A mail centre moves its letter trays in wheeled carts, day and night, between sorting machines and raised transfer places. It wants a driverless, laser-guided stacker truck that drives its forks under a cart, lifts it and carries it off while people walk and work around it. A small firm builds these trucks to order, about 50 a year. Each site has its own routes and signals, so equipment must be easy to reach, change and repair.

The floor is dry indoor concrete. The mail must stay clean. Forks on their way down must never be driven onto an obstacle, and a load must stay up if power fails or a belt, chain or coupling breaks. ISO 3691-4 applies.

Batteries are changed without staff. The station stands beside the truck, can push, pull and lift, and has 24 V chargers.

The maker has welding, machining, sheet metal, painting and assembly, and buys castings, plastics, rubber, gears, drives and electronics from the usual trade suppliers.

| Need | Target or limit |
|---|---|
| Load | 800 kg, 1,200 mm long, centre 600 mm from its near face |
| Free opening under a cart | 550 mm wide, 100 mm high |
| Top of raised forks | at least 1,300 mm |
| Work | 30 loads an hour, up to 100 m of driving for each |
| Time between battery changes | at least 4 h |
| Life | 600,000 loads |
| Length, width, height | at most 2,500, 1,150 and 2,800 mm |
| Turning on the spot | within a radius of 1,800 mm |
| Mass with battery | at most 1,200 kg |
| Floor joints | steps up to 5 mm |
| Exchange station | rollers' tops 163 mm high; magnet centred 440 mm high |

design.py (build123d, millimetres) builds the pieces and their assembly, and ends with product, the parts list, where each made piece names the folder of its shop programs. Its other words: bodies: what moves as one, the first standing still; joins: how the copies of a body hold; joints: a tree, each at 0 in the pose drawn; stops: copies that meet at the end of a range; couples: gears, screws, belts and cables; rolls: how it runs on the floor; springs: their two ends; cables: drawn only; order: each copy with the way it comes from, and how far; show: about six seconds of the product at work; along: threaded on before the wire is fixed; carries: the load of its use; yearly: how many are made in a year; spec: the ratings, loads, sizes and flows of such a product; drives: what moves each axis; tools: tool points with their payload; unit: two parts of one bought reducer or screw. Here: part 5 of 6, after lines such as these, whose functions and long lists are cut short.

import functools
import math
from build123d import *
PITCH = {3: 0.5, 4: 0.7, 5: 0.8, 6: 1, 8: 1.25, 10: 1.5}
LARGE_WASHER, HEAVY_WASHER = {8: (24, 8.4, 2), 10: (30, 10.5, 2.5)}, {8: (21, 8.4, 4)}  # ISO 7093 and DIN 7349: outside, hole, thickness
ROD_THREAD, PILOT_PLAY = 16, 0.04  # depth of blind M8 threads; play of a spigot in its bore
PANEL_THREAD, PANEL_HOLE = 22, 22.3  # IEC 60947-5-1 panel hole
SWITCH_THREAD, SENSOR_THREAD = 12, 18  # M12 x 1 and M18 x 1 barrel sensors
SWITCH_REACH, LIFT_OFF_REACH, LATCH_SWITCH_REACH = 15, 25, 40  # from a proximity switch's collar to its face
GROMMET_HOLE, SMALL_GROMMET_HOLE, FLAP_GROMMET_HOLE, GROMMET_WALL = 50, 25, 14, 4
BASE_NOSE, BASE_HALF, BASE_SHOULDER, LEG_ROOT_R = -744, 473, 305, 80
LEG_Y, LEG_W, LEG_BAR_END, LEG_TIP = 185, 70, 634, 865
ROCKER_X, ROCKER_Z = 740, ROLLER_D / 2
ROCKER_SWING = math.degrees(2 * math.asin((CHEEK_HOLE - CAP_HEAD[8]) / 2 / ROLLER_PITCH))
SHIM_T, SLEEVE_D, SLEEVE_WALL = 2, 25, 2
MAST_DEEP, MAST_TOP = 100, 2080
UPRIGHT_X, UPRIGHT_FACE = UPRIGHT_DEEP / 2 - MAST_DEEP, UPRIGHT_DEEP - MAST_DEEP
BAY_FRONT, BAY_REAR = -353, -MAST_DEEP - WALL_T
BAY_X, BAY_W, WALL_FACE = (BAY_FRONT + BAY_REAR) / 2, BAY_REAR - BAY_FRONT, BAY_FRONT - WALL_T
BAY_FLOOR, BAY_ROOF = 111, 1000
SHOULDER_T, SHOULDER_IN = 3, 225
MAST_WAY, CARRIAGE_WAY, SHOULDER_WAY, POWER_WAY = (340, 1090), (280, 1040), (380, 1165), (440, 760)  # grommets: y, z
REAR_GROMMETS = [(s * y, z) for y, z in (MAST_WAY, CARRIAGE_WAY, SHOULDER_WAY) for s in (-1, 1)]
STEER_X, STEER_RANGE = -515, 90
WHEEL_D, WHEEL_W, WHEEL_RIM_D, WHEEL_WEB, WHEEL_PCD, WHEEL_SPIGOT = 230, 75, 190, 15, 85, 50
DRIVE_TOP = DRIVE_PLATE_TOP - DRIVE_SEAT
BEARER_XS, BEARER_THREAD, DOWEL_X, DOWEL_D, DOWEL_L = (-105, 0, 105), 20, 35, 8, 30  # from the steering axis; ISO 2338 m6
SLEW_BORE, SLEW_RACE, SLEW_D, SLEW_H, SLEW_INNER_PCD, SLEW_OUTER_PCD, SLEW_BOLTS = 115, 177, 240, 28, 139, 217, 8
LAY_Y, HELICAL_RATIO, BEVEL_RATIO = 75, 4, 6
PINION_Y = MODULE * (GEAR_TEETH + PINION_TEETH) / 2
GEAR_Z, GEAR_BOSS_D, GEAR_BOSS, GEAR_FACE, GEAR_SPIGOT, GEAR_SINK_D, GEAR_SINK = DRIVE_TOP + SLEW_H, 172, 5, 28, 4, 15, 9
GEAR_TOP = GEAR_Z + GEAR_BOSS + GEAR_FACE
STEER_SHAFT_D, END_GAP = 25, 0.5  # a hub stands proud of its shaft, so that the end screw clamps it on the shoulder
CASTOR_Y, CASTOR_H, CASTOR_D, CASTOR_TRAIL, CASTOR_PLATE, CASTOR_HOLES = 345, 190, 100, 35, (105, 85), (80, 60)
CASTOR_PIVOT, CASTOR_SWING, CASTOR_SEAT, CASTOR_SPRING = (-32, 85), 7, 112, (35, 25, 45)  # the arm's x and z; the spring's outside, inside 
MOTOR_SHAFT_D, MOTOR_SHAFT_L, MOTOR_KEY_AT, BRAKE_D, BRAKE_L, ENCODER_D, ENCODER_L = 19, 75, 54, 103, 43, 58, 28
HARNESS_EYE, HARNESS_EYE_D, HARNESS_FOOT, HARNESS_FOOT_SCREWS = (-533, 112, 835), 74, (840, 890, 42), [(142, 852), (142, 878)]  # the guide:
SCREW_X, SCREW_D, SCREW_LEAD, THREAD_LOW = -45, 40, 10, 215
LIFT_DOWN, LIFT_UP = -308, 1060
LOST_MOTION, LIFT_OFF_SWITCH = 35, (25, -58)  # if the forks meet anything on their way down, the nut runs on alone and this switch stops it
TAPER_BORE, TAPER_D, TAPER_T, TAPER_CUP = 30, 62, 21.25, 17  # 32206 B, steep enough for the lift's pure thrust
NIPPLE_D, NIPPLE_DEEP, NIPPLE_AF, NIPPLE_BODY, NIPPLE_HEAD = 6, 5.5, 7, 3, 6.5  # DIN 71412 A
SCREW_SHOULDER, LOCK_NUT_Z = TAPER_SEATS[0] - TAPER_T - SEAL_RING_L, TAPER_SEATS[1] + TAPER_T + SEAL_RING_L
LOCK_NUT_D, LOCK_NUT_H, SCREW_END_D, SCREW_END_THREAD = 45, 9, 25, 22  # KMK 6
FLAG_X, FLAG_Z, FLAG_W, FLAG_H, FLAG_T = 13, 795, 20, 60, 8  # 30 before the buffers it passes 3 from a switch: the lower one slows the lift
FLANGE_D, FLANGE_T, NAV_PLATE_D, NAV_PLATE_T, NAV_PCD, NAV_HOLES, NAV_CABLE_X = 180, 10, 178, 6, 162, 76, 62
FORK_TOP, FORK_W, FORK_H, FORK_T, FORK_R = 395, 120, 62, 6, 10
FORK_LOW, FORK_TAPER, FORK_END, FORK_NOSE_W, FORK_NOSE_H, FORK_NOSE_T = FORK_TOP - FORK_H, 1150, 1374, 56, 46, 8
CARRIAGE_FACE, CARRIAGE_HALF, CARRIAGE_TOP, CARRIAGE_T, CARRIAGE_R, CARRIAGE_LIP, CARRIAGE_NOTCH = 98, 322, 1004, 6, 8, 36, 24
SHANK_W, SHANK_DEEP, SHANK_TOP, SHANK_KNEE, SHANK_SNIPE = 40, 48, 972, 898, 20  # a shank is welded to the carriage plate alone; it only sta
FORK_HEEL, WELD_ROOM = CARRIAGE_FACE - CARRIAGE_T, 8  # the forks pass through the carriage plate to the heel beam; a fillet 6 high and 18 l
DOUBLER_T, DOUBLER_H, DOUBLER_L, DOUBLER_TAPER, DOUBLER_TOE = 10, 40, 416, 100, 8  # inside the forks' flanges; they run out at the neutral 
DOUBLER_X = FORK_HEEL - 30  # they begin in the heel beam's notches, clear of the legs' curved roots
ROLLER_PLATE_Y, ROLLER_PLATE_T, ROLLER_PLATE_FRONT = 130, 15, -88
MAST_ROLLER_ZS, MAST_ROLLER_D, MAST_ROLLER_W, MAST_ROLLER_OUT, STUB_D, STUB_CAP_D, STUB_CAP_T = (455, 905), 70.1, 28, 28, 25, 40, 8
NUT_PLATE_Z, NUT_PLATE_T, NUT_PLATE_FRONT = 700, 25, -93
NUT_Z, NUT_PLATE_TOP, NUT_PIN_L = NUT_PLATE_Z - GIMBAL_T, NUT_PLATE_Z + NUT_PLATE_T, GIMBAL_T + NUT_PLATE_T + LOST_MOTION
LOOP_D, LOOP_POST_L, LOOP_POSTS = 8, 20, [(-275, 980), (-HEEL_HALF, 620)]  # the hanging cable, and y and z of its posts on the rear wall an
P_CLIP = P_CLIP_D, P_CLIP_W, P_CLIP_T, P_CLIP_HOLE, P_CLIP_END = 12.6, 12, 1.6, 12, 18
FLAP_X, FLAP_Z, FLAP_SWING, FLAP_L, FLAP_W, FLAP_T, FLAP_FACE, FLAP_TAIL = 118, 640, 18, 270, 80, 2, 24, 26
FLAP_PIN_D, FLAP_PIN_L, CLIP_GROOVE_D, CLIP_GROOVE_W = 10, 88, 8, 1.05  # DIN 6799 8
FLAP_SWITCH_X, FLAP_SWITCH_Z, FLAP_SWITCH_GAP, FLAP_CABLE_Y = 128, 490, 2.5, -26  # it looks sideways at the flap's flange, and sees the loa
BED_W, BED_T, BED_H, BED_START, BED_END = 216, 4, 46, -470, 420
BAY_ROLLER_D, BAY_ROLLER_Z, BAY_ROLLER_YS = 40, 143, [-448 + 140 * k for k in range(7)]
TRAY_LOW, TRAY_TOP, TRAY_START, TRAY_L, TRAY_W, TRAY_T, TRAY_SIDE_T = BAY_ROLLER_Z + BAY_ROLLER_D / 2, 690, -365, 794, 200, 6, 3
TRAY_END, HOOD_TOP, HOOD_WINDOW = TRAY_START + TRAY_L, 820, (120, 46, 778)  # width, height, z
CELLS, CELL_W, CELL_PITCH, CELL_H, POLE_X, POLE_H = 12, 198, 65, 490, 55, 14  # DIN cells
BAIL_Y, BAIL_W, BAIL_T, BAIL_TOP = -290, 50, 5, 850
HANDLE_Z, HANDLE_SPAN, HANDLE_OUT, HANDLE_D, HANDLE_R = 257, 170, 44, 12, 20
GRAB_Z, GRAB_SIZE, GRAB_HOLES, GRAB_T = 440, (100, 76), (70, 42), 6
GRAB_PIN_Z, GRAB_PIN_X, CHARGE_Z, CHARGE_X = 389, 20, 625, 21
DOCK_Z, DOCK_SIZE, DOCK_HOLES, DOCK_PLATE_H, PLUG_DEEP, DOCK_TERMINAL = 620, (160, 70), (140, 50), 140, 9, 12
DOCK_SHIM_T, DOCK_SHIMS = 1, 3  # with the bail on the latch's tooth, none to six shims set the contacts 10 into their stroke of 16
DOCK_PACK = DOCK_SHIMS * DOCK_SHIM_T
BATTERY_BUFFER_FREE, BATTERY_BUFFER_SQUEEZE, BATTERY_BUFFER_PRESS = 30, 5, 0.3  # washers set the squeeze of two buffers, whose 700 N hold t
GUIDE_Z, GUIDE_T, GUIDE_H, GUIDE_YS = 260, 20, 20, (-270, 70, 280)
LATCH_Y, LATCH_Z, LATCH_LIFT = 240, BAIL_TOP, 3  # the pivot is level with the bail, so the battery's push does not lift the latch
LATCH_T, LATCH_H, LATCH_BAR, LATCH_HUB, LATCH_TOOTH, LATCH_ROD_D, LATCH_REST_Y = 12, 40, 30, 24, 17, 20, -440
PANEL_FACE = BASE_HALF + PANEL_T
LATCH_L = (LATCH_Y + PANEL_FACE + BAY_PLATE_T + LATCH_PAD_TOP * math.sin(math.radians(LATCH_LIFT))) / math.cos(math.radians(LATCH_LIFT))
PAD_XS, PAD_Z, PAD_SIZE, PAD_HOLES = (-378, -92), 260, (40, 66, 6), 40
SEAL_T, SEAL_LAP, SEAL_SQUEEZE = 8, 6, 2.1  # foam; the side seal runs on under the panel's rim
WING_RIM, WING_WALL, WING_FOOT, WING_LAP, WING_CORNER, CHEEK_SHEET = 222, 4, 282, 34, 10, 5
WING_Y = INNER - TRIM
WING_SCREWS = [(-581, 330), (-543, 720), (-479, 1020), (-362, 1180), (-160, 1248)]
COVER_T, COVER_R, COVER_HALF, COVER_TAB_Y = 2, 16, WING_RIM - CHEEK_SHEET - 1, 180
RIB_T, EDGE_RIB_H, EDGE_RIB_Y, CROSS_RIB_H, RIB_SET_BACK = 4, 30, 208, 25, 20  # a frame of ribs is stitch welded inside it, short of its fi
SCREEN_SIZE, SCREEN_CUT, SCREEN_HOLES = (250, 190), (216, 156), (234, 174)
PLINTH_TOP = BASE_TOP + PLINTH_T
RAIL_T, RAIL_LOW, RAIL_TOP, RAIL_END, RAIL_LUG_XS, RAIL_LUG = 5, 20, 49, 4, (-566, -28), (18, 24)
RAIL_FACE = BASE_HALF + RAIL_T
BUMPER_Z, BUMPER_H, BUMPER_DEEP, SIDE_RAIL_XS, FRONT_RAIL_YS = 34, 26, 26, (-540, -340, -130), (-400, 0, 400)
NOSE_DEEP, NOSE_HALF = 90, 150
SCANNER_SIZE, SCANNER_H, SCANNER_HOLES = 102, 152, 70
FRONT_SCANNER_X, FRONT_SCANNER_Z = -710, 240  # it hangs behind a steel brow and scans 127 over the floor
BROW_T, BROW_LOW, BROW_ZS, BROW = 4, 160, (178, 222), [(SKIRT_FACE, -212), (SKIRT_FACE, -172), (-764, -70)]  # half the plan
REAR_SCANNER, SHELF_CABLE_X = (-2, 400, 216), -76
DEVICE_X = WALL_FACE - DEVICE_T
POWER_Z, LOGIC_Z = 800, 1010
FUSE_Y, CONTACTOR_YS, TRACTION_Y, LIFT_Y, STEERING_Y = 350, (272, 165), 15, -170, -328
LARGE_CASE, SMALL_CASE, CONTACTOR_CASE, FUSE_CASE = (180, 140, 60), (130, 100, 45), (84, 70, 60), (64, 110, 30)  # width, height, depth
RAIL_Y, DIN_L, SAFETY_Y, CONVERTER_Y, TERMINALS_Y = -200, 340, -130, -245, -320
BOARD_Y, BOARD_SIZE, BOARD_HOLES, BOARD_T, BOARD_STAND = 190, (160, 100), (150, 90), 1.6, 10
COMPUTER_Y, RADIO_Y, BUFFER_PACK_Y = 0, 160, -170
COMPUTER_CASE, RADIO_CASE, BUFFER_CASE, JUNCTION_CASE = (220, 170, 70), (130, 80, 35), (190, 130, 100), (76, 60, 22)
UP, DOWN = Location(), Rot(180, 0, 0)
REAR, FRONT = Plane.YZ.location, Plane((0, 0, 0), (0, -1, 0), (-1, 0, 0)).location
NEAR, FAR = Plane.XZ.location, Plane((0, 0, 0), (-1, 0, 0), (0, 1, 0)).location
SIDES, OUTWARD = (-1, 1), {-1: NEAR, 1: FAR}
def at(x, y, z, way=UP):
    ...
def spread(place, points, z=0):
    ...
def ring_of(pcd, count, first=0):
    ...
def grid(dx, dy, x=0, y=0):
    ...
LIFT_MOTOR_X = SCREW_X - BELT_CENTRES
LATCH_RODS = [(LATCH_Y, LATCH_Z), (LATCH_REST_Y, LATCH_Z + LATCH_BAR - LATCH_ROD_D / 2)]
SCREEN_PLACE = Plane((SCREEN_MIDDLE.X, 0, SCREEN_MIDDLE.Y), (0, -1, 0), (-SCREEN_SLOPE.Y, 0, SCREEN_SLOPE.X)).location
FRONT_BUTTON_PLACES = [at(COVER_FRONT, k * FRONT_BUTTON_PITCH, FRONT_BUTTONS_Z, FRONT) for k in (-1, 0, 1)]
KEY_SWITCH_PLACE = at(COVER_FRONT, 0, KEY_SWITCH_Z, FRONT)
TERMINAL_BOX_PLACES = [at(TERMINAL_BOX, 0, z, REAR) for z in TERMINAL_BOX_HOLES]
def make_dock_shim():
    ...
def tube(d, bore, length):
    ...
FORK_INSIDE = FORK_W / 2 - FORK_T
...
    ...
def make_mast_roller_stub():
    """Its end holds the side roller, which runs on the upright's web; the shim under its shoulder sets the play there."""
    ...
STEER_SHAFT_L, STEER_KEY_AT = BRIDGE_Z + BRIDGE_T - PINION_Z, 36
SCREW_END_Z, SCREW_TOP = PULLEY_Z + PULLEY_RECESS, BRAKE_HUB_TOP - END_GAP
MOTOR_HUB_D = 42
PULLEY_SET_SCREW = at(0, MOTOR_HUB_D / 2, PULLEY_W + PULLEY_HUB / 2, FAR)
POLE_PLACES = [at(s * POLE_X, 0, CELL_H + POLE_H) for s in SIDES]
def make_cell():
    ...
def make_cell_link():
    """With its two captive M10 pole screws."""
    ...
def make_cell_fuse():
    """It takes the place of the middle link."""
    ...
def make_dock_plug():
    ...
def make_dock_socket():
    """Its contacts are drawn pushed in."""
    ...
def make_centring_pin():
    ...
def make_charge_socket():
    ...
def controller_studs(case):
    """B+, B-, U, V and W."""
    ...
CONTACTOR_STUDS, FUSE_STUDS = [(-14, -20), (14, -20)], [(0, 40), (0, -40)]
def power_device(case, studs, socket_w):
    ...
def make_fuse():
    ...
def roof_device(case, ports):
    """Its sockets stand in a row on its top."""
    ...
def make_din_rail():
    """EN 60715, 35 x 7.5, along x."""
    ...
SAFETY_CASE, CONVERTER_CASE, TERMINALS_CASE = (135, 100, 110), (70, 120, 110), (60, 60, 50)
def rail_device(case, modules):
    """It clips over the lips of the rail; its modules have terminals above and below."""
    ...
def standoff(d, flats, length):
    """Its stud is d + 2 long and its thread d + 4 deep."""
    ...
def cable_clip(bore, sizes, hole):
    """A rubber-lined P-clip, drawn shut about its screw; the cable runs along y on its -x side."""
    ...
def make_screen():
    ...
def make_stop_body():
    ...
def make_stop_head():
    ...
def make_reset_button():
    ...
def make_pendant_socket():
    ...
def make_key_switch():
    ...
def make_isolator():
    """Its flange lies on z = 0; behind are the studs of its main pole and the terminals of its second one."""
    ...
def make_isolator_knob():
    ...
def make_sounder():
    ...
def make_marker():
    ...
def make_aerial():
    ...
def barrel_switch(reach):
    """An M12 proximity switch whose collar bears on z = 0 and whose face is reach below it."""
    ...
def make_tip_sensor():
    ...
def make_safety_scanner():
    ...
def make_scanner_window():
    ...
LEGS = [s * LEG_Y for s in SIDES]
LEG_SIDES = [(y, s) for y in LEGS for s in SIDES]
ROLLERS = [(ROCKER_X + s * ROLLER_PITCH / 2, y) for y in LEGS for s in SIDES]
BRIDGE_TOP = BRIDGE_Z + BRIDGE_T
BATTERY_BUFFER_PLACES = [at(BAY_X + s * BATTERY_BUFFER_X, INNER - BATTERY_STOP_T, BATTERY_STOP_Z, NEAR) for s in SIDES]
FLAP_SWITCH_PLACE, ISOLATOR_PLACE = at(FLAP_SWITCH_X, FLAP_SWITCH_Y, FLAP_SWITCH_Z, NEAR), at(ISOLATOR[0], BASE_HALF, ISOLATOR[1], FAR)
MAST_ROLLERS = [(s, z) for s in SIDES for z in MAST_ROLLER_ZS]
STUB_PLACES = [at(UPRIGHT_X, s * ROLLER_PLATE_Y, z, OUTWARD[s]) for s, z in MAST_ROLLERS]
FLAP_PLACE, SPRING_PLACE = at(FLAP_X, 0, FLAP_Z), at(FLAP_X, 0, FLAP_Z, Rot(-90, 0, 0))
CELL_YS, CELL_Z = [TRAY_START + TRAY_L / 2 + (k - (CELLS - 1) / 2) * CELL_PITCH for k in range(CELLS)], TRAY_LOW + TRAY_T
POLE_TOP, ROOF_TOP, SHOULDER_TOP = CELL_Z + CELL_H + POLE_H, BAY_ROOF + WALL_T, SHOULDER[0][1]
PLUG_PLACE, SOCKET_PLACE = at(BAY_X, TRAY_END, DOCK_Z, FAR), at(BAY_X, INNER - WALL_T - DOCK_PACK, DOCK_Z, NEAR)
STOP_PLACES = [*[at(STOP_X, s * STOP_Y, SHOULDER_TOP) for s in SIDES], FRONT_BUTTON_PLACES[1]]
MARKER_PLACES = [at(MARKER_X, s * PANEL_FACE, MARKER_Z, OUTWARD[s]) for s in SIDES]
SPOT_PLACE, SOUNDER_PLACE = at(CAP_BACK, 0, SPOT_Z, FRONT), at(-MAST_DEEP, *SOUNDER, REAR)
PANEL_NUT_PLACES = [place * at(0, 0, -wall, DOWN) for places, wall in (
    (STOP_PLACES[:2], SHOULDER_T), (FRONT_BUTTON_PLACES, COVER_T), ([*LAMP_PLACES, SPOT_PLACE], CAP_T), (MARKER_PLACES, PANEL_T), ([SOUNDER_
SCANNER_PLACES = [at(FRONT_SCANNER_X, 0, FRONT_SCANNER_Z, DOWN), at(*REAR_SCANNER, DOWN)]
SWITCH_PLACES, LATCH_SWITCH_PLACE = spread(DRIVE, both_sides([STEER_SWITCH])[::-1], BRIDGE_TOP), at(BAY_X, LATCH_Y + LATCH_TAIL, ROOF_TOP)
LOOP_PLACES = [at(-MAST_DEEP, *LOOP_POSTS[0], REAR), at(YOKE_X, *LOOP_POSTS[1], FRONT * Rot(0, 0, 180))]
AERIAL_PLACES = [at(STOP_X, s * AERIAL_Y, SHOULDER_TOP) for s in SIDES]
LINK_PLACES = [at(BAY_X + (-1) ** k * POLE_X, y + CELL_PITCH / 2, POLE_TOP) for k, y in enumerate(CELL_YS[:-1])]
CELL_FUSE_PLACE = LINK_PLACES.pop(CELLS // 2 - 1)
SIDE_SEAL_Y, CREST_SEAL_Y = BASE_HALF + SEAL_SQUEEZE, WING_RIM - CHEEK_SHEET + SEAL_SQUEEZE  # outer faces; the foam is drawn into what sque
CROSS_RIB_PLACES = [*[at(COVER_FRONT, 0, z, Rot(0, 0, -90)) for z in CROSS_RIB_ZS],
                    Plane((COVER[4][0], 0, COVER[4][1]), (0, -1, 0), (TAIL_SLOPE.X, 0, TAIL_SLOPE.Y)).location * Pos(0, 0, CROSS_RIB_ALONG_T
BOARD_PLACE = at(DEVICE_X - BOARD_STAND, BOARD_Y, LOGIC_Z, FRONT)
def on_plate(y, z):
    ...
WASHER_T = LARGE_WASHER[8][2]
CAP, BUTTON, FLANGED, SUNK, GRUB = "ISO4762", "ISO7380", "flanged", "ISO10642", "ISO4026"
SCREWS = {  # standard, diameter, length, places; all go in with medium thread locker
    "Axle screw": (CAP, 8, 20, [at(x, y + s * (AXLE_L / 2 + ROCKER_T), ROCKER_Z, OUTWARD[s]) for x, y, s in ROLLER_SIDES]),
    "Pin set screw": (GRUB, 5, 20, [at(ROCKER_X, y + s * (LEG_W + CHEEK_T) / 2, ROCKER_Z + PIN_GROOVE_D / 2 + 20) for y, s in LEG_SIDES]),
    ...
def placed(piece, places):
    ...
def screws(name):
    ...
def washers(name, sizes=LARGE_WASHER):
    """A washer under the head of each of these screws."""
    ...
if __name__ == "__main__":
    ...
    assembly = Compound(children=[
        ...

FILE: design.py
        at(FLAG_X, ROLLER_PLATE_Y + ROLLER_PLATE_T + FLAG_T / 2, FLAG_Z - FLAG_H / 2) * make_lift_flag(),  # Lift flag-1
        *placed(tube(35, STUB_D, SHIM_T), [place * Pos(0, 0, ROLLER_PLATE_T) for place in STUB_PLACES]),  # Stub shim
        *placed(make_mast_roller_stub(), STUB_PLACES),  # Mast roller stub
        *placed(tyre(MAST_ROLLER_D, 45.1, MAST_ROLLER_W, 3), [place * Pos(0, 0, MAST_ROLLER_OUT + MAST_ROLLER_W / 2) for place in STUB_PLACES]),  # Mast roller
        *placed(make_stub_cap(), [place * DOWN for place in STUB_PLACES]),  # Stub cap
        at(CARRIAGE_FACE, 0, 0, REAR) * make_carriage_plate(),  # Carriage plate-1
        *placed(make_fork_shank(), [at(CARRIAGE_FACE, y + SHANK_W / 2, 0, NEAR) for y in LEGS]),  # Fork shank
        *placed(make_fork(), [at(FORK_HEEL, y, FORK_TOP) for y in LEGS]),  # Fork
        *placed(make_fork_doubler(), [at(DOUBLER_X, y + s * (FORK_INSIDE - DOUBLER_T / 2) + DOUBLER_T / 2, FORK_LOW, NEAR) for y, s in LEG_SIDES]),  # Fork doubler
        *placed(make_fork_tip(), [at(FORK_TAPER, y, FORK_TOP) for y in LEGS]),  # Fork tip
        *placed(make_fork_nose(), [at(FORK_END, y, FORK_TOP, REAR) for y in LEGS]),  # Fork nose
        *placed(make_tip_sensor(), [at(FORK_END + FORK_NOSE_T, y, FORK_TOP - FORK_NOSE_H / 2, REAR) for y in LEGS]),  # Tip sensor
        FLAP_PLACE * make_flap_bracket(),  # Flap bracket-1
        FLAP_PLACE * Rot(0, -FLAP_SWING, 0) * make_flap(),  # Flap-1
        FLAP_PLACE * NEAR * make_flap_pin(),  # Flap pin-1
        SPRING_PLACE * make_flap_spring(),  # Flap spring-1
        *placed(spring_clip(CLIP_GROOVE_D, 16, 1), [at(FLAP_X, s * CLIP_Y, FLAP_Z, OUTWARD[s] * Rot(0, 0, -90)) for s in SIDES]),  # Flap clip
        at(CARRIAGE_FACE, 0, FLAP_SWITCH_Z) * make_switch_bracket(),  # Switch bracket-1
        FLAP_SWITCH_PLACE * barrel_switch(SWITCH_REACH),  # Flap switch-1
        at(FORK_HEEL, FLAP_CABLE_Y, FLAP_SWITCH_Z, REAR) * grommet(FLAP_GROMMET_HOLE, CARRIAGE_T),  # Flap grommet-1
        *placed(standoff(5, 8, LOOP_POST_L), LOOP_PLACES),  # Cable post
        *placed(cable_clip(LOOP_D, P_CLIP, 5.3), [place * Pos(0, 0, LOOP_POST_L) for place in LOOP_PLACES]),  # Cable clip
        *screws("Cable clip screw"),  # Cable clip screw
        *screws("Stub screw"),  # Stub screw
        *screws("Ball nut screw"),  # Ball nut screw
        *screws("Nut pin screw"),  # Nut pin screw
        *washers("Nut pin screw"),  # Nut pin washer
        *screws("Wire screw"),  # Wire screw
        *screws("Carriage screw"),  # Carriage screw
        *screws("Bracket screw"),  # Bracket screw
        *screws("Switch bracket screw"),  # Switch bracket screw

        at(BAY_X, 0, BAY_FLOOR) * make_roller_bed(),  # Roller bed-1
        at(BAY_X, sum(BAY_ROLLER_YS[:2]) / 2, BAY_FLOOR + BED_H) * make_bed_cover(),  # Bed cover-1
        *placed(make_bay_roller_axle(), [at(BAY_X, y, BAY_ROLLER_Z, REAR) for y in BAY_ROLLER_YS]),  # Bay roller axle
        *placed(make_bay_roller(), [at(BAY_X, y, BAY_ROLLER_Z, REAR) for y in BAY_ROLLER_YS]),  # Bay roller
        *placed(make_battery_guide(), [at(BAY_FRONT, 0, GUIDE_Z, REAR), at(BAY_REAR, 0, GUIDE_Z, REAR * DOWN)]),  # Battery guide
        *placed(make_dock_shim(), [SOCKET_PLACE * Pos(0, 0, k * DOCK_SHIM_T - DOCK_PACK) for k in range(DOCK_SHIMS)]),  # Dock shim
        SOCKET_PLACE * make_dock_socket(),  # Dock socket-1
        *placed(tube(*LARGE_WASHER[8]), BATTERY_BUFFER_PLACES),  # Battery buffer washer
        *placed(make_buffer(BATTERY_BUFFER_FREE - BATTERY_BUFFER_SQUEEZE + BATTERY_BUFFER_PRESS), [place * Pos(0, 0, WASHER_T) for place in BATTERY_BUFFER_PLACES]),  # Battery buffer
        *placed(make_latch_rod(), [at(BAY_X, y, z, REAR) for y, z in LATCH_RODS]),  # Latch rod
        *placed(make_latch_spacer(), [at(BAY_X + s * LATCH_T / 2, LATCH_Y, LATCH_Z, way) for s, way in zip(SIDES, (FRONT, REAR))]),  # Latch spacer
        at(BAY_X - LATCH_T / 2, LATCH_Y, LATCH_Z, REAR) * make_latch(),  # Latch-1
        at(BAY_X, LATCH_Y - LATCH_L, LATCH_Z, NEAR) * make_latch_pad(),  # Latch pad-1
        LATCH_SWITCH_PLACE * barrel_switch(LATCH_SWITCH_REACH),  # Latch switch-1
        at(BAY_X, TRAY_START, TRAY_LOW) * make_battery_tray(),  # Battery tray-1
        *placed(make_tray_side(), [at(BAY_X + x, TRAY_START, TRAY_LOW, REAR) for x in (-TRAY_W / 2 - TRAY_SIDE_T, TRAY_W / 2)]),  # Tray side
        at(BAY_X, BAIL_Y, HOOD_TOP) * make_battery_bail(),  # Battery bail-1
        at(BAY_X, TRAY_START, HANDLE_Z) * make_battery_handle(),  # Battery handle-1
        at(BAY_X, TRAY_START, GRAB_Z, NEAR) * make_grab_plate(),  # Grab plate-1
        *placed(make_centring_pin(), [at(BAY_X + s * GRAB_PIN_X, TRAY_START, GRAB_PIN_Z, NEAR) for s in SIDES]),  # Centring pin
        at(BAY_X + CHARGE_X, TRAY_START, CHARGE_Z, NEAR) * make_charge_socket(),  # Plus charge socket-1
        at(BAY_X - CHARGE_X, TRAY_START, CHARGE_Z, NEAR) * make_charge_socket(),  # Minus charge socket-1
        *placed(make_cell(), [at(BAY_X, y, CELL_Z) for y in CELL_YS]),  # Cell
        *placed(make_cell_link(), LINK_PLACES),  # Cell link
        CELL_FUSE_PLACE * make_cell_fuse(),  # Cell fuse-1
        PLUG_PLACE * make_dock_plug(),  # Dock plug-1
        *screws("Bay roller screw"),  # Bay roller screw
        *screws("Bed screw"),  # Bed screw
        *screws("Guide screw"),  # Guide screw
        *screws("Latch rod screw"),  # Latch rod screw
        *washers("Latch rod screw"),  # Latch rod washer
        *screws("Dock socket screw"),  # Dock socket screw
        *screws("Dock plug screw"),  # Dock plug screw
        *screws("Grab plate screw"),  # Grab plate screw

        at(DEVICE_X, 0, 0, REAR) * make_device_plate(),  # Device plate-1
        on_plate(FUSE_Y, POWER_Z) * make_fuse(),  # Fuse-1
        ISOLATOR_PLACE * make_isolator(),  # Isolator-1
        ISOLATOR_PLACE * make_isolator_knob(),  # Isolator knob-1
        *placed(power_device(CONTACTOR_CASE, CONTACTOR_STUDS, 24), [on_plate(y, POWER_Z) for y in CONTACTOR_YS]),  # Contactor
        *placed(power_device(LARGE_CASE, controller_studs(LARGE_CASE), 70), [on_plate(y, POWER_Z) for y in (TRACTION_Y, LIFT_Y)]),  # Motor controller
        on_plate(STEERING_Y, POWER_Z) * power_device(SMALL_CASE, controller_studs(SMALL_CASE), 50),  # Steering controller-1
        on_plate(RAIL_Y, LOGIC_Z) * make_din_rail(),  # DIN rail-1
        on_plate(SAFETY_Y, LOGIC_Z) * rail_device(SAFETY_CASE, 6),  # Safety controller-1
        on_plate(CONVERTER_Y, LOGIC_Z) * rail_device(CONVERTER_CASE, 1),  # Converter-1
        on_plate(TERMINALS_Y, LOGIC_Z) * rail_device(TERMINALS_CASE, 8),  # Terminals-1
        BOARD_PLACE * make_io_board(),  # IO board-1
        *placed(standoff(3, 5.5, BOARD_STAND), spread(BOARD_PLACE, grid(*BOARD_HOLES), -BOARD_STAND)),  # Standoff
        at(BAY_X, COMPUTER_Y, ROOF_TOP) * roof_device(COMPUTER_CASE, 7),  # Computer-1
        at(BAY_X, RADIO_Y, ROOF_TOP) * roof_device(RADIO_CASE, 3),  # Radio-1
        at(BAY_X, BUFFER_PACK_Y, ROOF_TOP) * roof_device(BUFFER_CASE, 2),  # Buffer pack-1
        *placed(grommet(GROMMET_HOLE), [*spread(REAR, REAR_GROMMETS, BAY_REAR), at(WALL_FACE, *POWER_WAY, REAR), at(*HARNESS_EYE, FAR)]),  # Grommet
        at(*REAR_SCANNER) * Pos(SHELF_CABLE_X, 0, 0) * grommet(SMALL_GROMMET_HOLE),  # Small grommet-1
        at(0, 0, BROW_LOW) * make_scanner_brow(),  # Scanner brow-1
        at(0, 0, FRONT_SCANNER_Z) * make_brow_lid(),  # Brow lid-1
        *placed(make_safety_scanner(), SCANNER_PLACES),  # Safety scanner
        *placed(make_scanner_window(), SCANNER_PLACES),  # Scanner window
        *placed(make_stop_body(), STOP_PLACES),  # Stop button
        *placed(make_stop_head(), STOP_PLACES),  # Stop button head
        FRONT_BUTTON_PLACES[0] * make_reset_button(),  # Reset button-1
        FRONT_BUTTON_PLACES[2] * make_pendant_socket(),  # Pendant socket-1

        KEY_SWITCH_PLACE * make_key_switch(),  # Key switch-1
        SOUNDER_PLACE * make_sounder(),  # Sounder-1
        *placed(make_marker(), MARKER_PLACES),  # Marker lamp
        *placed(hexagon(27, PANEL_THREAD, 4), PANEL_NUT_PLACES),  # Panel nut
        *placed(make_aerial(), AERIAL_PLACES),  # Aerial
        *placed(hexagon(18, SWITCH_THREAD, 6), [place * at(0, 0, -SHOULDER_T, DOWN) for place in AERIAL_PLACES]),  # Aerial nut
        SCREEN_PLACE * make_screen(),  # Screen-1
        *placed(hexagon(7, 4, 3.2), spread(SCREEN_PLACE * DOWN, grid(*SCREEN_HOLES), COVER_T)),  # Screen nut
        *screws("Device screw"),  # Device screw
        *screws("DIN rail screw"),  # DIN rail screw
        *screws("Board screw"),  # Board screw
        *screws("Device plate screw"),  # Device plate screw
        *screws("Roof screw"),  # Roof screw
        *screws("Front scanner screw"),  # Front scanner screw
        *screws("Rear scanner screw"),  # Rear scanner screw
        *screws("Brow screw"),  # Brow screw
        *screws("Isolator screw"),  # Isolator screw
        *screws("Screen screw"),  # Screen screw

        at(0, 0, PLINTH_TOP) * make_plinth(),  # Plinth-1
        at(0, 0, PLINTH_TOP) * make_skirt(),  # Skirt-1
        at(0, -WING_Y, 0) * make_near_wing(),  # Near wing-1
        at(0, WING_Y, 0) * make_far_wing(),  # Far wing-1
        *placed(make_wing_cheek(), [at(0, y, 0, NEAR) for y in (CHEEK_SHEET - WING_RIM, WING_RIM)]),  # Wing cheek
        *placed(make_side_seal(), [at(0, y, 0, NEAR) for y in (SEAL_T - SIDE_SEAL_Y, SIDE_SEAL_Y)]),  # Side seal
        *placed(make_wing_insert(), [at(x, s * WING_Y, z, OUTWARD[s]) for s in SIDES for x, z in WING_SCREWS]),  # Wing insert
        UP * make_centre_cover(),  # Centre cover-1
        *placed(make_edge_rib(), [at(0, y, 0, NEAR) for y in (-EDGE_RIB_Y, EDGE_RIB_Y + RIB_T)]),  # Edge rib
        *placed(make_cross_rib(), [place * Pos(0, COVER_T, 0) for place in CROSS_RIB_PLACES]),  # Cross rib
        *placed(make_crest_seal(), [at(0, y, 0, NEAR) for y in (SEAL_T - CREST_SEAL_Y, CREST_SEAL_Y)]),  # Crest seal
        at(0, -BASE_HALF, 0, NEAR) * make_near_panel(),  # Near panel-1
        at(0, PANEL_FACE, 0, NEAR) * make_far_panel(),  # Far panel-1
        at(0, -PANEL_FACE, 0, NEAR) * make_bay_plate(),  # Bay plate-1
        *placed(make_docking_pad(), [at(x, -PANEL_FACE, PAD_Z, NEAR) for x in PAD_XS]),  # Docking pad
        *placed(make_side_rail(), [at(0, y, 0, NEAR) for y in (-BASE_HALF, RAIL_FACE)]),  # Side rail
        at(BASE_NOSE, 0, 0, FRONT) * make_front_rail(),  # Front rail-1
        *placed(make_side_bumper(), [at(BASE_NOSE - RAIL_T, s * FRONT_BUMPER_L / 2, BUMPER_Z, way) for s, way in zip(SIDES, (DOWN, UP))]),  # Side bumper
        at(BASE_NOSE - RAIL_T, -FRONT_BUMPER_L / 2, BUMPER_Z, Rot(0, 0, 90)) * make_front_bumper(),  # Front bumper-1
        *screws("Plinth screw"),  # Plinth screw
        *screws("Skirt screw"),  # Skirt screw
        *screws("Wing screw"),  # Wing screw
        *screws("Centre cover screw"),  # Centre cover screw
        *screws("Cover tail screw"),  # Cover tail screw
        *screws("Panel screw"),  # Panel screw
        *screws("Bay plate screw"),  # Bay plate screw
        *screws("Pad screw"),  # Pad screw
        *screws("Rail screw"),  # Rail screw
    ])


# ---------------------------------------------------------------- the product
def copies(name, last, first=1):
    return [f"{name}-{k}" for k in range(first, last + 1)]


def ones(*names, number=1):
    return [f"{name}-{number}" for name in names]


def every(*names):
    return [copy for name in names for copy in copies(name, len(SCREWS[name][3]))]


def threads(male, d, pitch, places, length):
    return [{"male": male, "d": d, "pitch": pitch, "from": list(place.position), "to": list((place * Pos(0, 0, -length)).position)} for place in places]


def tapped(d, places, length):
    return threads(False, d, PITCH[d], places, length)


def bought(name, finish, grams, thread_list=(), material=None):
    return {"bought": name, "finish": finish, "grams": grams} | ({"threads": thread_list} if thread_list else {}) | ({"material": material} if material else {})


WHITE, BLUE, YELLOW, BLACK, ZINC, OXIDE = "#ebe9e4 paint", "#1a2160 paint", "#e9d23c paint", "#17191d paint", "zinc steel", "blackened steel"
S355, S235, C45, FREE_CUTTING, SHEET_ALUMINIUM = "structural steel S355", "mild steel S235", "steel C45", "free-cutting steel 11SMnPb30", "aluminium 5052-H32"
MADE = [  # material, finish, pieces
    (S355, WHITE, ["Base frame", "Roller cheek", "Leg end", "Near upright", "Far upright", "Duct lip", "Drive web", "Drive bearer", "Drive plate", "Head plate", "Castor bridge", "Latch"]),
    (S235, WHITE, ["Rail stay", "Rear wall", "Front wall", "Near frame", "Far frame", "Bay floor", "Bay roof", "Dock plate", "Battery stop", "Near shoulder", "Far shoulder", "Corner box", "Scanner shelf", "Tab",
                   "Motor cover", "Motor cover floor", "Cap band", "Cap back", "Cap lid", "Pedestal", "Pedestal flange", "Latch pad", "Latch spacer", "Roller bed", "Bed cover"]),
    (S355, YELLOW, ["Heel beam", "Yoke", "Roller plate", "Nut plate", "Fork shank", "Fork", "Fork doubler", "Fork tip", "Fork nose"]),
    (S235, YELLOW, ["Carriage plate", "Lift flag"]),
    (S235, BLACK, ["Flap", "Flap bracket", "Switch bracket", "Battery tray", "Tray side", "Battery bail", "Battery handle", "Grab plate", "Navigation plate"]),
    (S235, BLUE, ["Skirt", "Plinth", "Scanner brow", "Brow lid"]),
    (S355, ZINC, ["Rocker", "Steering bridge", "Stub cap"]),
    (S235, ZINC, ["Roller sleeve", "Castor shim", "Dock shim", "Harness bracket", "Harness guide", "Side rail", "Front rail"]),
    (FREE_CUTTING, ZINC, ["Pillar", "Brake pillar", "Nut pin", "Latch rod", "Flap pin"]),
    (C45, OXIDE, ["Rocker pin", "Roller axle", "Steering gear", "Pinion", "Bearing housing", "Screw foot", "Nut gimbal", "Brake plate"]),
    (SHEET_ALUMINIUM, WHITE, ["Near panel", "Far panel", "Bay plate", "Centre cover", "Edge rib", "Cross rib"]),
    (SHEET_ALUMINIUM, BLUE, ["Mast strip"]),
    (SHEET_ALUMINIUM, BLACK, ["Mast guard"]),
    (SHEET_ALUMINIUM, "aluminium", ["Device plate"]),
    ("ABS", "#ebe9e4 plastic", ["Near wing", "Far wing", "Wing cheek"]),
    ("acetal (POM)", "black plastic", ["Docking pad"]),
    ("acetal (POM)", "#ebe9e4 plastic", ["Battery guide"]),
    ("foam", "black rubber", ["Side seal", "Crest seal"]),  # soft semi-closed EPDM, 5 kPa when squeezed
    ("spring steel", OXIDE, ["Flap spring"]),
    ("FR4", "green plastic", ["IO board"]),
]
MOTOR = "synchronous motor 24 V 1.8 kW 3000 rpm with 12 N m spring brake and safe encoder"
GEARBOX, SLEWING, BALL_SCREW = "helical bevel wheel gearbox 24:1, 330 N m", "four-point slewing bearing 115 x 240 x 28, sealed", "rolled ball screw 40 x 10 with flanged nut DIN 69051 and steel catch nut 93 x 30"
STEER_MOTOR, STEER_ENCODER = "planetary gear motor 24 V 400 W 35:1 with Hall sensors", "two-channel safe multi-turn absolute encoder 24 V on a bearing block"
LOAD_ROLLER, DRIVE_WHEEL, CASTOR = "polyurethane load roller 85 x 48", "polyurethane drive wheel 230 x 75", "sprung plate castor 100, polyurethane, 400 kg, swing arm preloaded to 500 N, 60 N/mm over 8 mm"
MAST_ROLLER, BAY_ROLLER, TAPER = "combined mast bearing 70.1 with tapped stub", "conveyor roller 40 x 204, ball bearings, M8 axle", "tapered roller bearing 32206 B, greased"
NAVIGATION, SCANNER, SPOT = "navigation laser scanner 24 V 10 W", "safety laser scanner 24 V 6 W", "blue LED floor spot lamp 24 V 6 W"
STOP_BUTTON, CHARGE_SOCKET = "emergency stop button 40, two break contacts 24 V 6 A", "charging socket 100 A, insulated M6 stud"
SCREW_BRAKE, ISOLATOR_SWITCH = "spring-applied brake 32 N m, 24 V 40 W, bore 25, 148 x 54.9", "lockable two-pole battery isolator 48 V, 250 A and 10 A"
INDUCTIVE, SAFETY_EDGE, M8_WASHER = "inductive proximity switch M12 x 1, 24 V, range 4 mm", "EPDM safety edge with contact strip, 24 V", "large or penny washer ISO7093 M8, 24 x 2, zinc steel"
DARK, GREY, TREAD = "black plastic", "grey paint", "#7a3b2a plastic"
PANEL_NECK, SWITCH_BARREL = threads(True, PANEL_THREAD, 1.5, [UP], 14), functools.partial(threads, True, SWITCH_THREAD, 1, [UP])
SCANNER_BASE, POLE_SCREWS = at(0, 0, 0, DOWN), threads(True, 10, PITCH[10], [at(0, s * CELL_PITCH / 2, 0) for s in SIDES], 12)
STEER_SHAFT_END = tapped(8, [at(0, 0, END_GAP - STEER_SHAFT_L, DOWN)], ROD_THREAD)
BOUGHT = {
    "Rocker bush": bought("wrapped composite bush 20 x 23 x 8", "bronze", 6),
    "Roller hub": bought(LOAD_ROLLER, "steel", 560, material="steel"),
    "Roller tyre": bought(LOAD_ROLLER, TREAD, 150, material="polyurethane"),
    "Roller inner ring": {"bought": "BEARING 6204"},
    "Roller outer ring": {"bought": "BEARING 6204"},
    "Roller shim": bought("support ring 20 x 28 x 2, steel, DIN 988", "steel", 5),
    "Castor plate": bought(CASTOR, ZINC, 700, tapped(8, spread(UP, grid(*CASTOR_HOLES), CASTOR_H), 10)),
    "Castor fork": bought(CASTOR, ZINC, 900),
    "Castor arm": bought(CASTOR, ZINC, 400),
    "Castor spring": bought(CASTOR, OXIDE, 80),
    "Castor wheel": bought(CASTOR, TREAD, 900),
    "Drive plate dowel": {"bought": f"ISO2338 {DOWEL_D}x{DOWEL_L}"},
    "Slewing outer ring": bought(SLEWING, "steel", 4000),
    "Slewing inner ring": bought(SLEWING, "steel", 3200),
    "Gearbox case": bought(GEARBOX, GREY, 14000, tapped(8, spread(UP, ring_of(SLEW_INNER_PCD, SLEW_BOLTS, 22.5), DRIVE_TOP), 22)),
    "Gearbox input": bought(GEARBOX, "steel", 550),
    "Gearbox lay shaft": bought(GEARBOX, "steel", 2300),
    "Gearbox output": bought(GEARBOX, "steel", 4200, tapped(10, spread(UP, ring_of(WHEEL_PCD, 5), -WHEEL_WEB), 20)),
    "Wheel centre": bought(DRIVE_WHEEL, GREY, 5000, material="cast iron"),
    "Wheel tyre": bought(DRIVE_WHEEL, TREAD, 1200, material="polyurethane"),
    "Motor stator": bought(MOTOR, BLACK, 6500, tapped(6, TERMINAL_BOX_PLACES, 10)),
    "Motor rotor": bought(MOTOR, "steel", 2800),
    "Brake coil": bought(MOTOR, ZINC, 1500),
    "Brake disc": bought(MOTOR, OXIDE, 150),
    "Motor encoder": bought(MOTOR, "aluminium", 200),
    "Key": bought("shaft key 6 x 6 x 32, round ends, DIN 6885", "steel", 9),
    "Screw key": bought("shaft key 8 x 7 x 50, round ends, DIN 6885", "steel", 21),
    "Steering motor": bought(STEER_MOTOR, BLACK, 4600),
    "Steering motor shaft": bought(STEER_MOTOR, "steel", 230, STEER_SHAFT_END),
    "Steering encoder": bought(STEER_ENCODER, "aluminium", 800),
    "Steering encoder shaft": bought(STEER_ENCODER, "steel", 230, STEER_SHAFT_END),
    "Proximity switch": bought(INDUCTIVE, "nickel", 25, SWITCH_BARREL(SWITCH_REACH)),
    "Latch switch": bought("long " + INDUCTIVE, "nickel", 38, SWITCH_BARREL(LATCH_SWITCH_REACH)),
    "Flap switch": bought(INDUCTIVE, "nickel", 25, SWITCH_BARREL(SWITCH_REACH)),
    "Lift-off switch": bought("safe " + INDUCTIVE, "nickel", 30, SWITCH_BARREL(LIFT_OFF_REACH)),
    "Ball screw": bought(BALL_SCREW, "steel", 17500, threads(True, TAPER_BORE, 1.5, [at(0, 0, SCREW_END_Z)], SCREW_END_Z - LOCK_NUT_Z + 2) + tapped(10, [at(0, 0, SCREW_TOP)], SCREW_END_THREAD)),
    "Ball nut": bought(BALL_SCREW, "steel", 1500),
    "Catch nut": bought(BALL_SCREW, "steel", 1270),
    "Foot inner ring": {"bought": "BEARING 6205"},
    "Foot outer ring": {"bought": "BEARING 6205"},
    "Foot circlip": bought("shaft circlip DIN 471 25 x 1.2, groove 23.9 x 1.3", OXIDE, 1.838, material="spring steel"),
    "Buffer": bought("rubber stop buffer 30 x 20, stud M8 x 16", "black rubber", 35, threads(True, 8, PITCH[8], [UP], 16)),
    "Battery buffer": bought("rubber stop buffer, diameter 30, free height 30, fitted height 25, 45 Shore A, 70 N/mm, stud M8 x 16", "black rubber", 45, threads(True, 8, PITCH[8], [UP], 16), "rubber"),
    "Taper cup": bought(TAPER, "steel", 110),
    "Taper cone": bought(TAPER, "steel", 190),
    "Seal ring": bought("hardened inner ring IR 30 x 35 x 13 for seals, with lead-in chamfer", "steel", 25),
    "Shaft seal": bought("rotary shaft seal 35 x 62 x 7, type A, nbr", "black rubber", 30, material="rubber"),
    "Grease nipple": bought("grease nipple M6, DIN 71412 A, straight", ZINC, 3.1, threads(True, NIPPLE_D, PITCH[NIPPLE_D], [UP], NIPPLE_DEEP), ZINC),
    "Lock nut": bought("bearing nut KMK 6 with its own locking insert, M30 x 1.5, 45 x 9", "steel", 55, threads(False, TAPER_BORE, 1.5, [at(0, 0, LOCK_NUT_H)], LOCK_NUT_H)),
    "Screw pulley": bought("timing pulley HTD 8M 72 teeth 20 wide, recessed, bore 25 with keyway", "aluminium", 1350),
    "Motor pulley": bought("timing pulley HTD 8M 22 teeth 20 wide, bore 19 with keyway", "steel", 450, tapped(6, [PULLEY_SET_SCREW], (MOTOR_HUB_D - MOTOR_SHAFT_D) / 2)),
    "Belt": bought("timing belt HTD 680-8M-20", "black rubber", 80, material="rubber"),
    "Screw brake": bought(SCREW_BRAKE, ZINC, 3785),
    "Screw brake rotor": bought(SCREW_BRAKE, OXIDE, 415),
    "Height encoder": bought("safe draw-wire encoder 24 V, 2 m, CANopen Safety", "aluminium", 500),
    **{f"{name} washer": bought(M8_WASHER, ZINC, 6.23) for name in ("Pinion", "Nut pin", "Latch rod", "Battery buffer")},
    "Pillar washer": bought("heavy washer DIN 7349 M8, 21 x 4", ZINC, 9.1),
    "Brake hub washer": bought("large or penny washer ISO7093 M10, 30 x 2.5, zinc steel", ZINC, 12.17),
    "Lift motor washer": {"bought": "ISO7089 M8"},
    "Lift motor nut": {"bought": "ISO7040 M8"},
    "Limit switch": bought("inductive limit switch 24 V, block form, range 5 mm", "white plastic", 40),
    "Navigation base": bought(NAVIGATION, BLACK, 700, tapped(5, spread(SCANNER_BASE, grid(NAV_HOLES, NAV_HOLES)), 10)),
    "Navigation case": bought(NAVIGATION, "#1f5a48 paint", 300),
    "Navigation window": bought(NAVIGATION, "#6d1418 plastic", 200),
    "Status lamp": bought("green LED signal lamp 68, 24 V 2 W", "#35e070 plastic", 70, PANEL_NECK),
    "Spot lamp": bought(SPOT, BLACK, 550, PANEL_NECK),
    "Spot lens": bought(SPOT, "#1c3fd0 plastic", 50),
    "Junction box": bought("sensor junction box 24 V 4 A with CANopen Safety node and 120 ohm terminator", DARK, 150),
    "Mast roller stub": bought(MAST_ROLLER, "steel", 600, tapped(10, [at(0, 0, 1, DOWN)], 25)),
    "Stub shim": bought("support ring 25 x 35 x 2, steel, DIN 988", "steel", 7),
    "Cable post": bought("male-female hexagon standoff M5 x 20 + 7, steel", ZINC, 8, threads(True, 5, PITCH[5], [UP], 7) + tapped(5, [at(0, 0, LOOP_POST_L)], 9)),
    "Cable clip": bought("cushioned steel cable clamp 8 for one M5 screw", ZINC, 5.5),
    "Harness clip": bought("cushioned steel cable clamp 25, DIN 3016, band 15 wide, for one M6 screw", ZINC, 19),
    "Mast roller": bought(MAST_ROLLER, "steel", 450),
    "Tip sensor": bought("photoelectric fork tip sensor M18 x 1, 24 V, in a rubber nose", DARK, 60, threads(True, SENSOR_THREAD, 1, [UP], 40)),
    "Flap clip": {"bought": "DIN6799 8"},
    "Bay roller axle": bought(BAY_ROLLER, "steel", 240, tapped(8, [at(0, 0, BED_W / 2 - BED_T), at(0, 0, BED_T - BED_W / 2, DOWN)], 16)),
    "Bay roller": bought(BAY_ROLLER, ZINC, 480),
    "Dock socket": bought("battery docking socket 24 V 250 A, contacts sprung over 16 mm", DARK, 450, tapped(5, spread(DOWN, grid(*DOCK_HOLES)), 6)),
    "Dock plug": bought("battery docking plug 24 V 250 A", DARK, 450),
    "Centring pin": bought("centring pin 14 x 18 with M6 stud", ZINC, 20, threads(True, 6, PITCH[6], [UP], TRAY_T)),
    "Plus charge socket": bought("red " + CHARGE_SOCKET, "#b8322a plastic", 60, threads(True, 6, PITCH[6], [UP], TRAY_T)),
    "Minus charge socket": bought("blue " + CHARGE_SOCKET, "#2a5cb0 plastic", 60, threads(True, 6, PITCH[6], [UP], TRAY_T)),
    "Cell": bought("sealed lead traction cell 2 V 210 Ah, DIN 198 x 65", DARK, 14500, tapped(10, POLE_PLACES, 16)),
    "Cell link": bought("insulated cell connector 50 mm2 with M10 pole screws", DARK, 110, POLE_SCREWS),
    "Cell fuse": bought("insulated battery fuse 250 A 48 V with M10 pole screws", DARK, 130, POLE_SCREWS),
    "Fuse": bought("fuse holder 48 V with a 200 A main fuse and a 15 A fuse for its tap", DARK, 220),
    "Isolator": bought(ISOLATOR_SWITCH, DARK, 330),
    "Isolator knob": bought(ISOLATOR_SWITCH, "#c8281e plastic", 25),
    "Contactor": bought("main contactor 24 V 200 A with mirror contact", DARK, 650),
    "Motor controller": bought("synchronous motor controller 24 V 100 A, 250 A peak, CANopen", DARK, 1700),
    "Steering controller": bought("steering motor controller 24 V 25 A, 60 A peak, CANopen, with its own 40 A fuse", DARK, 700),
    "DIN rail": bought("top-hat rail EN 60715 35 x 7.5 x 340", ZINC, 115),
    "Safety controller": bought("modular safety controller 24 V with edge and encoder inputs, CANopen Safety and four 4 A outputs, on a DIN rail clip", "#e9c81e plastic", 900),
    "Converter": bought("DC-DC converter 24 V to 24 V 10 A with buffer charger, remote off and fused outputs, on a DIN rail clip", "aluminium", 800),
    "Terminals": bought("block of eight fused terminals 24 V 20 A, on a DIN rail clip", "grey plastic", 150),
    "Standoff": bought("male-female hexagon standoff M3 x 10 + 5, brass", "brass", 2, threads(True, 3, PITCH[3], [UP], 5) + tapped(3, [at(0, 0, BOARD_STAND)], 7)),
    "Computer": bought("fanless vehicle computer 24 V 30 W with CAN and Ethernet", "aluminium", 2400),
    "Radio": bought("industrial WLAN client 24 V 6 W", GREY, 450),
    "Buffer pack": bought("lead buffer battery module 24 V 7 Ah with fuse", DARK, 5200),
    "Grommet": bought("rubber grommet 50 x 42 for a 5 mm wall", "black rubber", 6, material="rubber"),
    "Small grommet": bought("rubber grommet 25 x 17 for a 5 mm wall", "black rubber", 3, material="rubber"),
    "Flap grommet": bought("rubber grommet 14 x 6 for a 6 mm wall", "black rubber", 2, material="rubber"),
    "Safety scanner": bought(SCANNER, "#e9c81e paint", 1050, tapped(5, spread(SCANNER_BASE, grid(SCANNER_HOLES, SCANNER_HOLES)), 10)),
    "Scanner window": bought(SCANNER, DARK, 150),
    "Stop button": bought(STOP_BUTTON, "chrome", 60, PANEL_NECK),
    "Stop button head": bought(STOP_BUTTON, "#c8281e plastic", 15),
    "Reset button": bought("blue reset push button 24 V, one make contact", "#2a5cb0 plastic", 40, PANEL_NECK),
    "Key switch": bought("key switch 24 V 6 A, off, automatic and by hand", "chrome", 70, PANEL_NECK),
    "Pendant socket": bought("panel socket for the hand pendant, 8 poles 24 V", DARK, 30, PANEL_NECK),
    "Sounder": bought("warning sounder 24 V 2 W", DARK, 140, PANEL_NECK),
    "Marker lamp": bought("amber LED marker lamp 24 V 1 W", "#b5651d plastic", 25, PANEL_NECK),
    "Panel nut": bought("thin panel nut M22 x 1.5", "nickel", 8, threads(False, PANEL_THREAD, 1.5, [at(0, 0, 4)], 4)),
    "Aerial": bought("WLAN whip aerial with M12 x 1 foot", DARK, 45, SWITCH_BARREL(12)),
    "Aerial nut": {"bought": "ISO4035 M12x1"},
    "Screen nut": {"bought": "ISO4032 M4"},
    "Screen": bought("touch panel 10 inch 24 V 12 W", DARK, 1300),
    "Wing insert": {"bought": "INSERT M4x4"},
    "Side bumper": bought(f"{SAFETY_EDGE}, {SIDE_BUMPER_L} long", "black rubber", 420, material="rubber"),
    "Front bumper": bought(f"contoured foam safety bumper with contact strip, 24 V, {FRONT_BUMPER_L} long, {NOSE_DEEP} deep, 60 overtravel", "black rubber", 750, material="foam"),
}
PIECES = ({name: {"folder": name.lower().replace(" ", "_"), "material": material, "finish": finish} for material, finish, names in MADE for name in names}
          | BOUGHT | {name: bought(f"flanged button head screw M{d} x {length}", ZINC, 2.5, threads(True, d, PITCH[d], [UP], length)) if standard == FLANGED
                      else {"bought": f"{standard} M{d}x{length}", "finish": ZINC} for name, (standard, d, length, _) in SCREWS.items()})
for name in ("Near upright", "Far upright"):
    PIECES[name]["inside"] = BLACK

X, Y, Z, MINUS_X, MINUS_Y, MINUS_Z = [1, 0, 0], [0, 1, 0], [0, 0, 1], [-1, 0, 0], [0, -1, 0], [0, 0, -1]
NAMED_SIDES, OUT = list(zip(SIDES, ("near", "far"), (1, 2))), {-1: MINUS_Y, 1: Y}


def both(name, k):
    """The two copies that belong to the k-th of something."""
    return copies(name, 2 * k, 2 * k - 1)


def four(name, k):
    return copies(name, 4 * k, 4 * k - 3)


def motor_case(k):
    return ones("Motor stator", "Brake coil", "Motor encoder", number=k)


def motor_rotor(k):
    return ones("Motor rotor", "Brake disc", number=k)


BODIES = {
    "chassis": ["Base frame-1"],
    "steering": [*ones("Slewing inner ring", "Gearbox case", "Steering gear", "Harness bracket"), *motor_case(1), *both("Harness clip", 1), *both("Harness clip screw", 1),
                 *every("Gear screw", "Steering dog", "Traction motor screw", "Harness bracket screw")],
    "drive wheel": [*ones("Gearbox output", "Wheel centre", "Wheel tyre"), *every("Wheel screw")],
    "lay shaft": ["Gearbox lay shaft-1"],
    "traction rotor": [*motor_rotor(1), "Key-1", "Gearbox input-1"],
    "steering pinion": ["Steering motor shaft-1", "Pinion-1", "Key-3", "Pinion washer-1", "Pinion screw-1"],
    "encoder pinion": ["Steering encoder shaft-1", "Pinion-2", "Key-4", "Pinion washer-2", "Pinion screw-2"],
    "lift nut": [*ones("Ball nut", "Catch nut", "Nut gimbal"), *copies("Nut pin", 2), *copies("Nut pin washer", 2), *every("Ball nut screw", "Nut pin screw")],
    "carriage": [*ones("Heel beam", "Yoke", "Nut plate", "Lift flag", "Carriage plate", "Lift-off switch", "Flap bracket", "Flap pin", "Flap spring", "Switch bracket", "Flap switch", "Flap grommet"),
                 *ones("Junction box", "Cable post", "Cable clip", "Cable clip screw", number=2), *four("Junction box screw", 2),
                 *[copy for name in ("Mast roller stub", "Stub shim", "Stub cap", "Fork doubler") for copy in copies(name, 4)],
                 *[copy for name in ("Roller plate", "Fork shank", "Fork", "Fork tip", "Fork nose", "Tip sensor", "Flap clip") for copy in copies(name, 2)],
                 *every("Stub screw", "Wire screw", "Carriage screw", "Bracket screw", "Switch bracket screw")],
    "lift screw": [*ones("Ball screw", "Foot inner ring", "Foot circlip", "Lock nut", "Screw key", "Screw pulley", "Screw brake rotor", "Brake hub washer", "Brake hub screw"), *copies("Taper cone", 2), *copies("Seal ring", 2)],
    "lift rotor": [*motor_rotor(2), "Key-2", "Motor pulley-1", "Hub set screw-1"],
    "flap": ["Flap-1"],
    "latch": ["Latch-1", "Latch pad-1", *copies("Latch spacer", 2)],
    "battery": [*ones("Battery tray", "Battery bail", "Battery handle", "Grab plate", "Plus charge socket", "Minus charge socket", "Dock plug"), *copies("Tray side", 2), *copies("Centring pin", 2),
                *copies("Cell", CELLS), *copies("Cell link", len(LINK_PLACES)), "Cell fuse-1", *every("Dock plug screw", "Grab plate screw")],
    **{f"{side} rocker": [*[copy for name in ("Rocker", "Rocker bush", "Roller axle", "Roller sleeve") for copy in both(name, k)],
                          *[copy for name in ("Roller inner ring", "Roller shim", "Axle screw") for copy in four(name, k)]] for _, side, k in NAMED_SIDES},
    **{f"load roller {k}": [*ones("Roller hub", "Roller tyre", number=k), *both("Roller outer ring", k)] for k in range(1, 5)},
    **{f"{side} castor fork": ones("Castor fork", "Castor spring", number=k) for _, side, k in NAMED_SIDES},
    **{f"{side} castor {part}": [f"Castor {part}-{k}"] for _, side, k in NAMED_SIDES for part in ("arm", "wheel")},
    **{f"mast roller {k}": [f"Mast roller-{k}"] for k in range(1, 5)},
    **{f"bay roller {k}": [f"Bay roller-{k}"] for k in range(1, len(BAY_ROLLER_YS) + 1)},
}


def hinge(name, on, point, axis, moves=None, **more):
    return {"name": name, "type": "hinge", "on": on, "moves": moves or name, "at": list(point), "axis": axis, **more}


JOINTS = [
    hinge("steering", "chassis", (STEER_X, 0, GEAR_Z), Z, range=[-STEER_RANGE, STEER_RANGE]),
    hinge("traction", "steering", (STEER_X, 0, WHEEL_D / 2), Y, "drive wheel"),
    hinge("lay shaft", "steering", (STEER_X, LAY_Y, 220), Z),
    hinge("traction rotor", "steering", (STEER_X, 0, GEAR_TOP), Z),
    hinge("steering pinion", "chassis", (STEER_X, -PINION_Y, BRIDGE_TOP), Z),
    hinge("encoder pinion", "chassis", (STEER_X, PINION_Y, BRIDGE_TOP), Z),
    {"name": "lift", "type": "slide", "on": "chassis", "moves": "lift nut", "at": [SCREW_X, 0, NUT_Z], "axis": Z, "range": [LIFT_DOWN, LIFT_UP]},
    {"name": "lift-off", "type": "slide", "on": "lift nut", "moves": "carriage", "at": [SCREW_X, 0, NUT_PLATE_Z], "axis": Z, "range": [0, LOST_MOTION], "holds_by": "load"},
    hinge("lift screw", "chassis", (SCREW_X, 0, MAST_TOP), Z),
    hinge("lift rotor", "chassis", (LIFT_MOTOR_X, 0, MAST_TOP), Z),
    hinge("flap", "carriage", (FLAP_X, 0, FLAP_Z), Y, range=[0, FLAP_SWING]),
    hinge("latch", "chassis", (BAY_X, LATCH_Y, LATCH_Z), MINUS_X, range=[0, LATCH_LIFT]),
    {"name": "battery", "type": "slide", "on": "chassis", "moves": "battery", "at": [BAY_X, 0, TRAY_LOW], "axis": MINUS_Y, "range": [0, TRAY_END + DOCK_TERMINAL + 520],
     "after": {"latch": LATCH_LIFT}, "comes_out": True, "lifts_off": True},
    *[hinge(f"{side} rocker", "chassis", (ROCKER_X, s * LEG_Y, ROCKER_Z), Y, range=[-ROCKER_SWING, ROCKER_SWING], holds_by="load") for s, side, _ in NAMED_SIDES],  # the floor is what holds them level
    *[hinge(f"load roller {k}", "near rocker" if y < 0 else "far rocker", (x, y, ROCKER_Z), Y) for k, (x, y) in enumerate(ROLLERS, 1)],
    *[hinge(f"{side} castor fork", "chassis", (STEER_X, s * CASTOR_Y, CASTOR_H - 20), Z) for s, side, _ in NAMED_SIDES],
    *[hinge(f"{side} castor arm", f"{side} castor fork", (STEER_X + CASTOR_PIVOT[0], s * CASTOR_Y, CASTOR_PIVOT[1]), MINUS_Y, range=[0, CASTOR_SWING]) for s, side, _ in NAMED_SIDES],
    *[hinge(f"{side} castor wheel", f"{side} castor arm", (STEER_X + CASTOR_TRAIL, s * CASTOR_Y, CASTOR_D / 2), Y) for s, side, _ in NAMED_SIDES],
    *[hinge(f"mast roller {k}", "carriage", (UPRIGHT_X, s * (ROLLER_PLATE_Y + MAST_ROLLER_OUT + MAST_ROLLER_W / 2), z), Y) for k, (s, z) in enumerate(MAST_ROLLERS, 1)],
    *[hinge(f"bay roller {k}", "chassis", (BAY_X, y, BAY_ROLLER_Z), X) for k, y in enumerate(BAY_ROLLER_YS, 1)],
]


def joined(how, host, *guests):
    return [[guest, host, how] for guest in guests]


UPRIGHTS, FRAMES, WINGS = ones("Near upright", "Far upright"), ones("Near frame", "Far frame"), ones("Near wing", "Far wing")
CROSS_RIBS = copies("Cross rib", len(CROSS_RIB_PLACES))
JOINS = [
    *joined("weld", "Base frame-1", *copies("Roller cheek", 4), *UPRIGHTS, *FRAMES, *copies("Drive web", 2), *copies("Castor bridge", 2), *ones("Rear wall", "Front wall", "Rail stay")),
    *joined("weld", "Rear wall-1", *UPRIGHTS, *FRAMES, *ones("Bay floor", "Bay roof", "Dock plate", "Battery stop", "Near shoulder", "Far shoulder", "Corner box", "Scanner shelf")),
    *joined("weld", "Front wall-1", *FRAMES, *copies("Drive web", 2), *copies("Drive bearer", 2), *ones("Bay floor", "Bay roof", "Dock plate", "Battery stop"), *both("Tab", 4)),
    *joined("weld", "Drive plate-1", *both("Tab", 3)),
    *joined("weld", "Head plate-1", *four("Tab", 3)),
    *joined("weld", "Motor cover-1", "Motor cover floor-1"),
    *joined("weld", "Cap lid-1", *ones("Cap band", "Cap back", "Pedestal")),
    *joined("weld", "Pedestal-1", "Pedestal flange-1"),
    *joined("weld", "Heel beam-1", "Yoke-1", *copies("Roller plate", 2), *copies("Fork", 2), *copies("Fork doubler", 4)),
    *joined("weld", "Yoke-1", *copies("Roller plate", 2)),
    *joined("weld", "Roller plate-2", "Lift flag-1"),
    *joined("weld", "Latch-1", "Latch pad-1", *copies("Latch spacer", 2)),
    *joined("weld", "Scanner brow-1", "Brow lid-1"),
    *joined("weld", "Roller bed-1", "Bed cover-1"),
    *joined("weld", "Battery tray-1", *copies("Tray side", 2), "Battery handle-1"),
    *joined("rests", "Battery tray-1", *copies("Cell", CELLS)),
    *joined("weld", "Centre cover-1", *copies("Edge rib", 2), *CROSS_RIBS),
    *joined("glue", "Centre cover-1", *copies("Crest seal", 2)),
    *joined("glue", "Front rail-1", "Front bumper-1"),
    *joined("clamp", "DIN rail-1", *ones("Safety controller", "Converter", "Terminals")),
    *joined("press", "Bearing housing-1", *copies("Taper cup", 2), *copies("Shaft seal", 2)),
    *joined("rests", "Ball nut-1", "Nut gimbal-1"),
    *joined("snap", "Ball screw-1", "Foot circlip-1"),
    *joined("press", "Ball screw-1", "Foot inner ring-1", "Seal ring-1"),
    *[join for k in range(1, 5) for join in (*joined("press", f"Rocker-{k}", f"Rocker bush-{k}"), *joined("press", f"Roller hub-{k}", *both("Roller outer ring", k)))],
    *[join for k in (1, 2) for join in (
        *joined("weld", f"Leg end-{k}", *both("Roller cheek", k)),
        *joined("weld", f"Drive web-{k}", f"Drive bearer-{k}"),
        *joined("press", f"Drive bearer-{k}", f"Drive plate dowel-{k}"),
        *joined("weld", UPRIGHTS[k - 1], *both("Duct lip", k), *both("Tab", k)),
        *joined("glue", f"Mast strip-{k}", *both("Duct lip", k)),
        *joined("weld", f"Roller plate-{k}", "Nut plate-1"),
        *joined("weld", f"Fork-{k}", *both("Fork doubler", k), f"Fork tip-{k}"),
        *joined("weld", f"Fork shank-{k}", "Carriage plate-1"),
        *joined("weld", f"Fork tip-{k}", f"Fork nose-{k}"),
        *joined("weld", f"Tray side-{k}", "Battery bail-1"),
        *joined("weld", f"Edge rib-{k}", *CROSS_RIBS),
        *joined("glue", WINGS[k - 1], f"Wing cheek-{k}", f"Side seal-{k}"),
        *joined("press", WINGS[k - 1], *copies("Wing insert", 5 * k, 5 * k - 4)),  # they are melted in
        *joined("glue", f"Side rail-{k}", f"Side bumper-{k}"))],
]


def put(names, way=None, travel=100, **more):
    step = {"put": [names] if isinstance(names, str) else names}
    return step | ({"from": list(way), "travel": travel} if way else {}) | more


def screwed(name, last=None, first=1, by=None):
    """One step for each way that these screws come from; by are the moves that bring them before their holes."""
    _, _, length, places = SCREWS[name]
    ways = {}
    for k in range(first, (last or len(places)) + 1):
        ways.setdefault(tuple(round(c, 6) for c in Plane(places[k - 1]).z_dir), []).append(f"{name}-{k}")
    return [put(names, path=[[c * (length + 16) for c in way], *by]) if by else put(names, way, length + 2) for way, names in ways.items()]


def group(name, *steps):
    return {"group": name, "steps": list(steps)}


def panel_mounted(names, nut, by=None):
    way = Plane(PANEL_NUT_PLACES[nut - 1]).z_dir
    return [put(names, -way, 60), put(f"Panel nut-{nut}", path=[list(way * 70), by]) if by else put(f"Panel nut-{nut}", way, 50)]

def roller_steps(k):
    return [group(f"load roller {k}", put(ones("Roller hub", "Roller tyre", number=k)),
                  put(ones("Roller inner ring", "Roller outer ring", number=2 * k - 1), MINUS_Y, 30), put(f"Roller axle-{k}", Y, 60), put(f"Roller sleeve-{k}", Y, 50),
                  put(ones("Roller inner ring", "Roller outer ring", number=2 * k), Y, 30), put(f"Roller shim-{2 * k - 1}", MINUS_Y, 10), put(f"Roller shim-{2 * k}", Y, 10))]
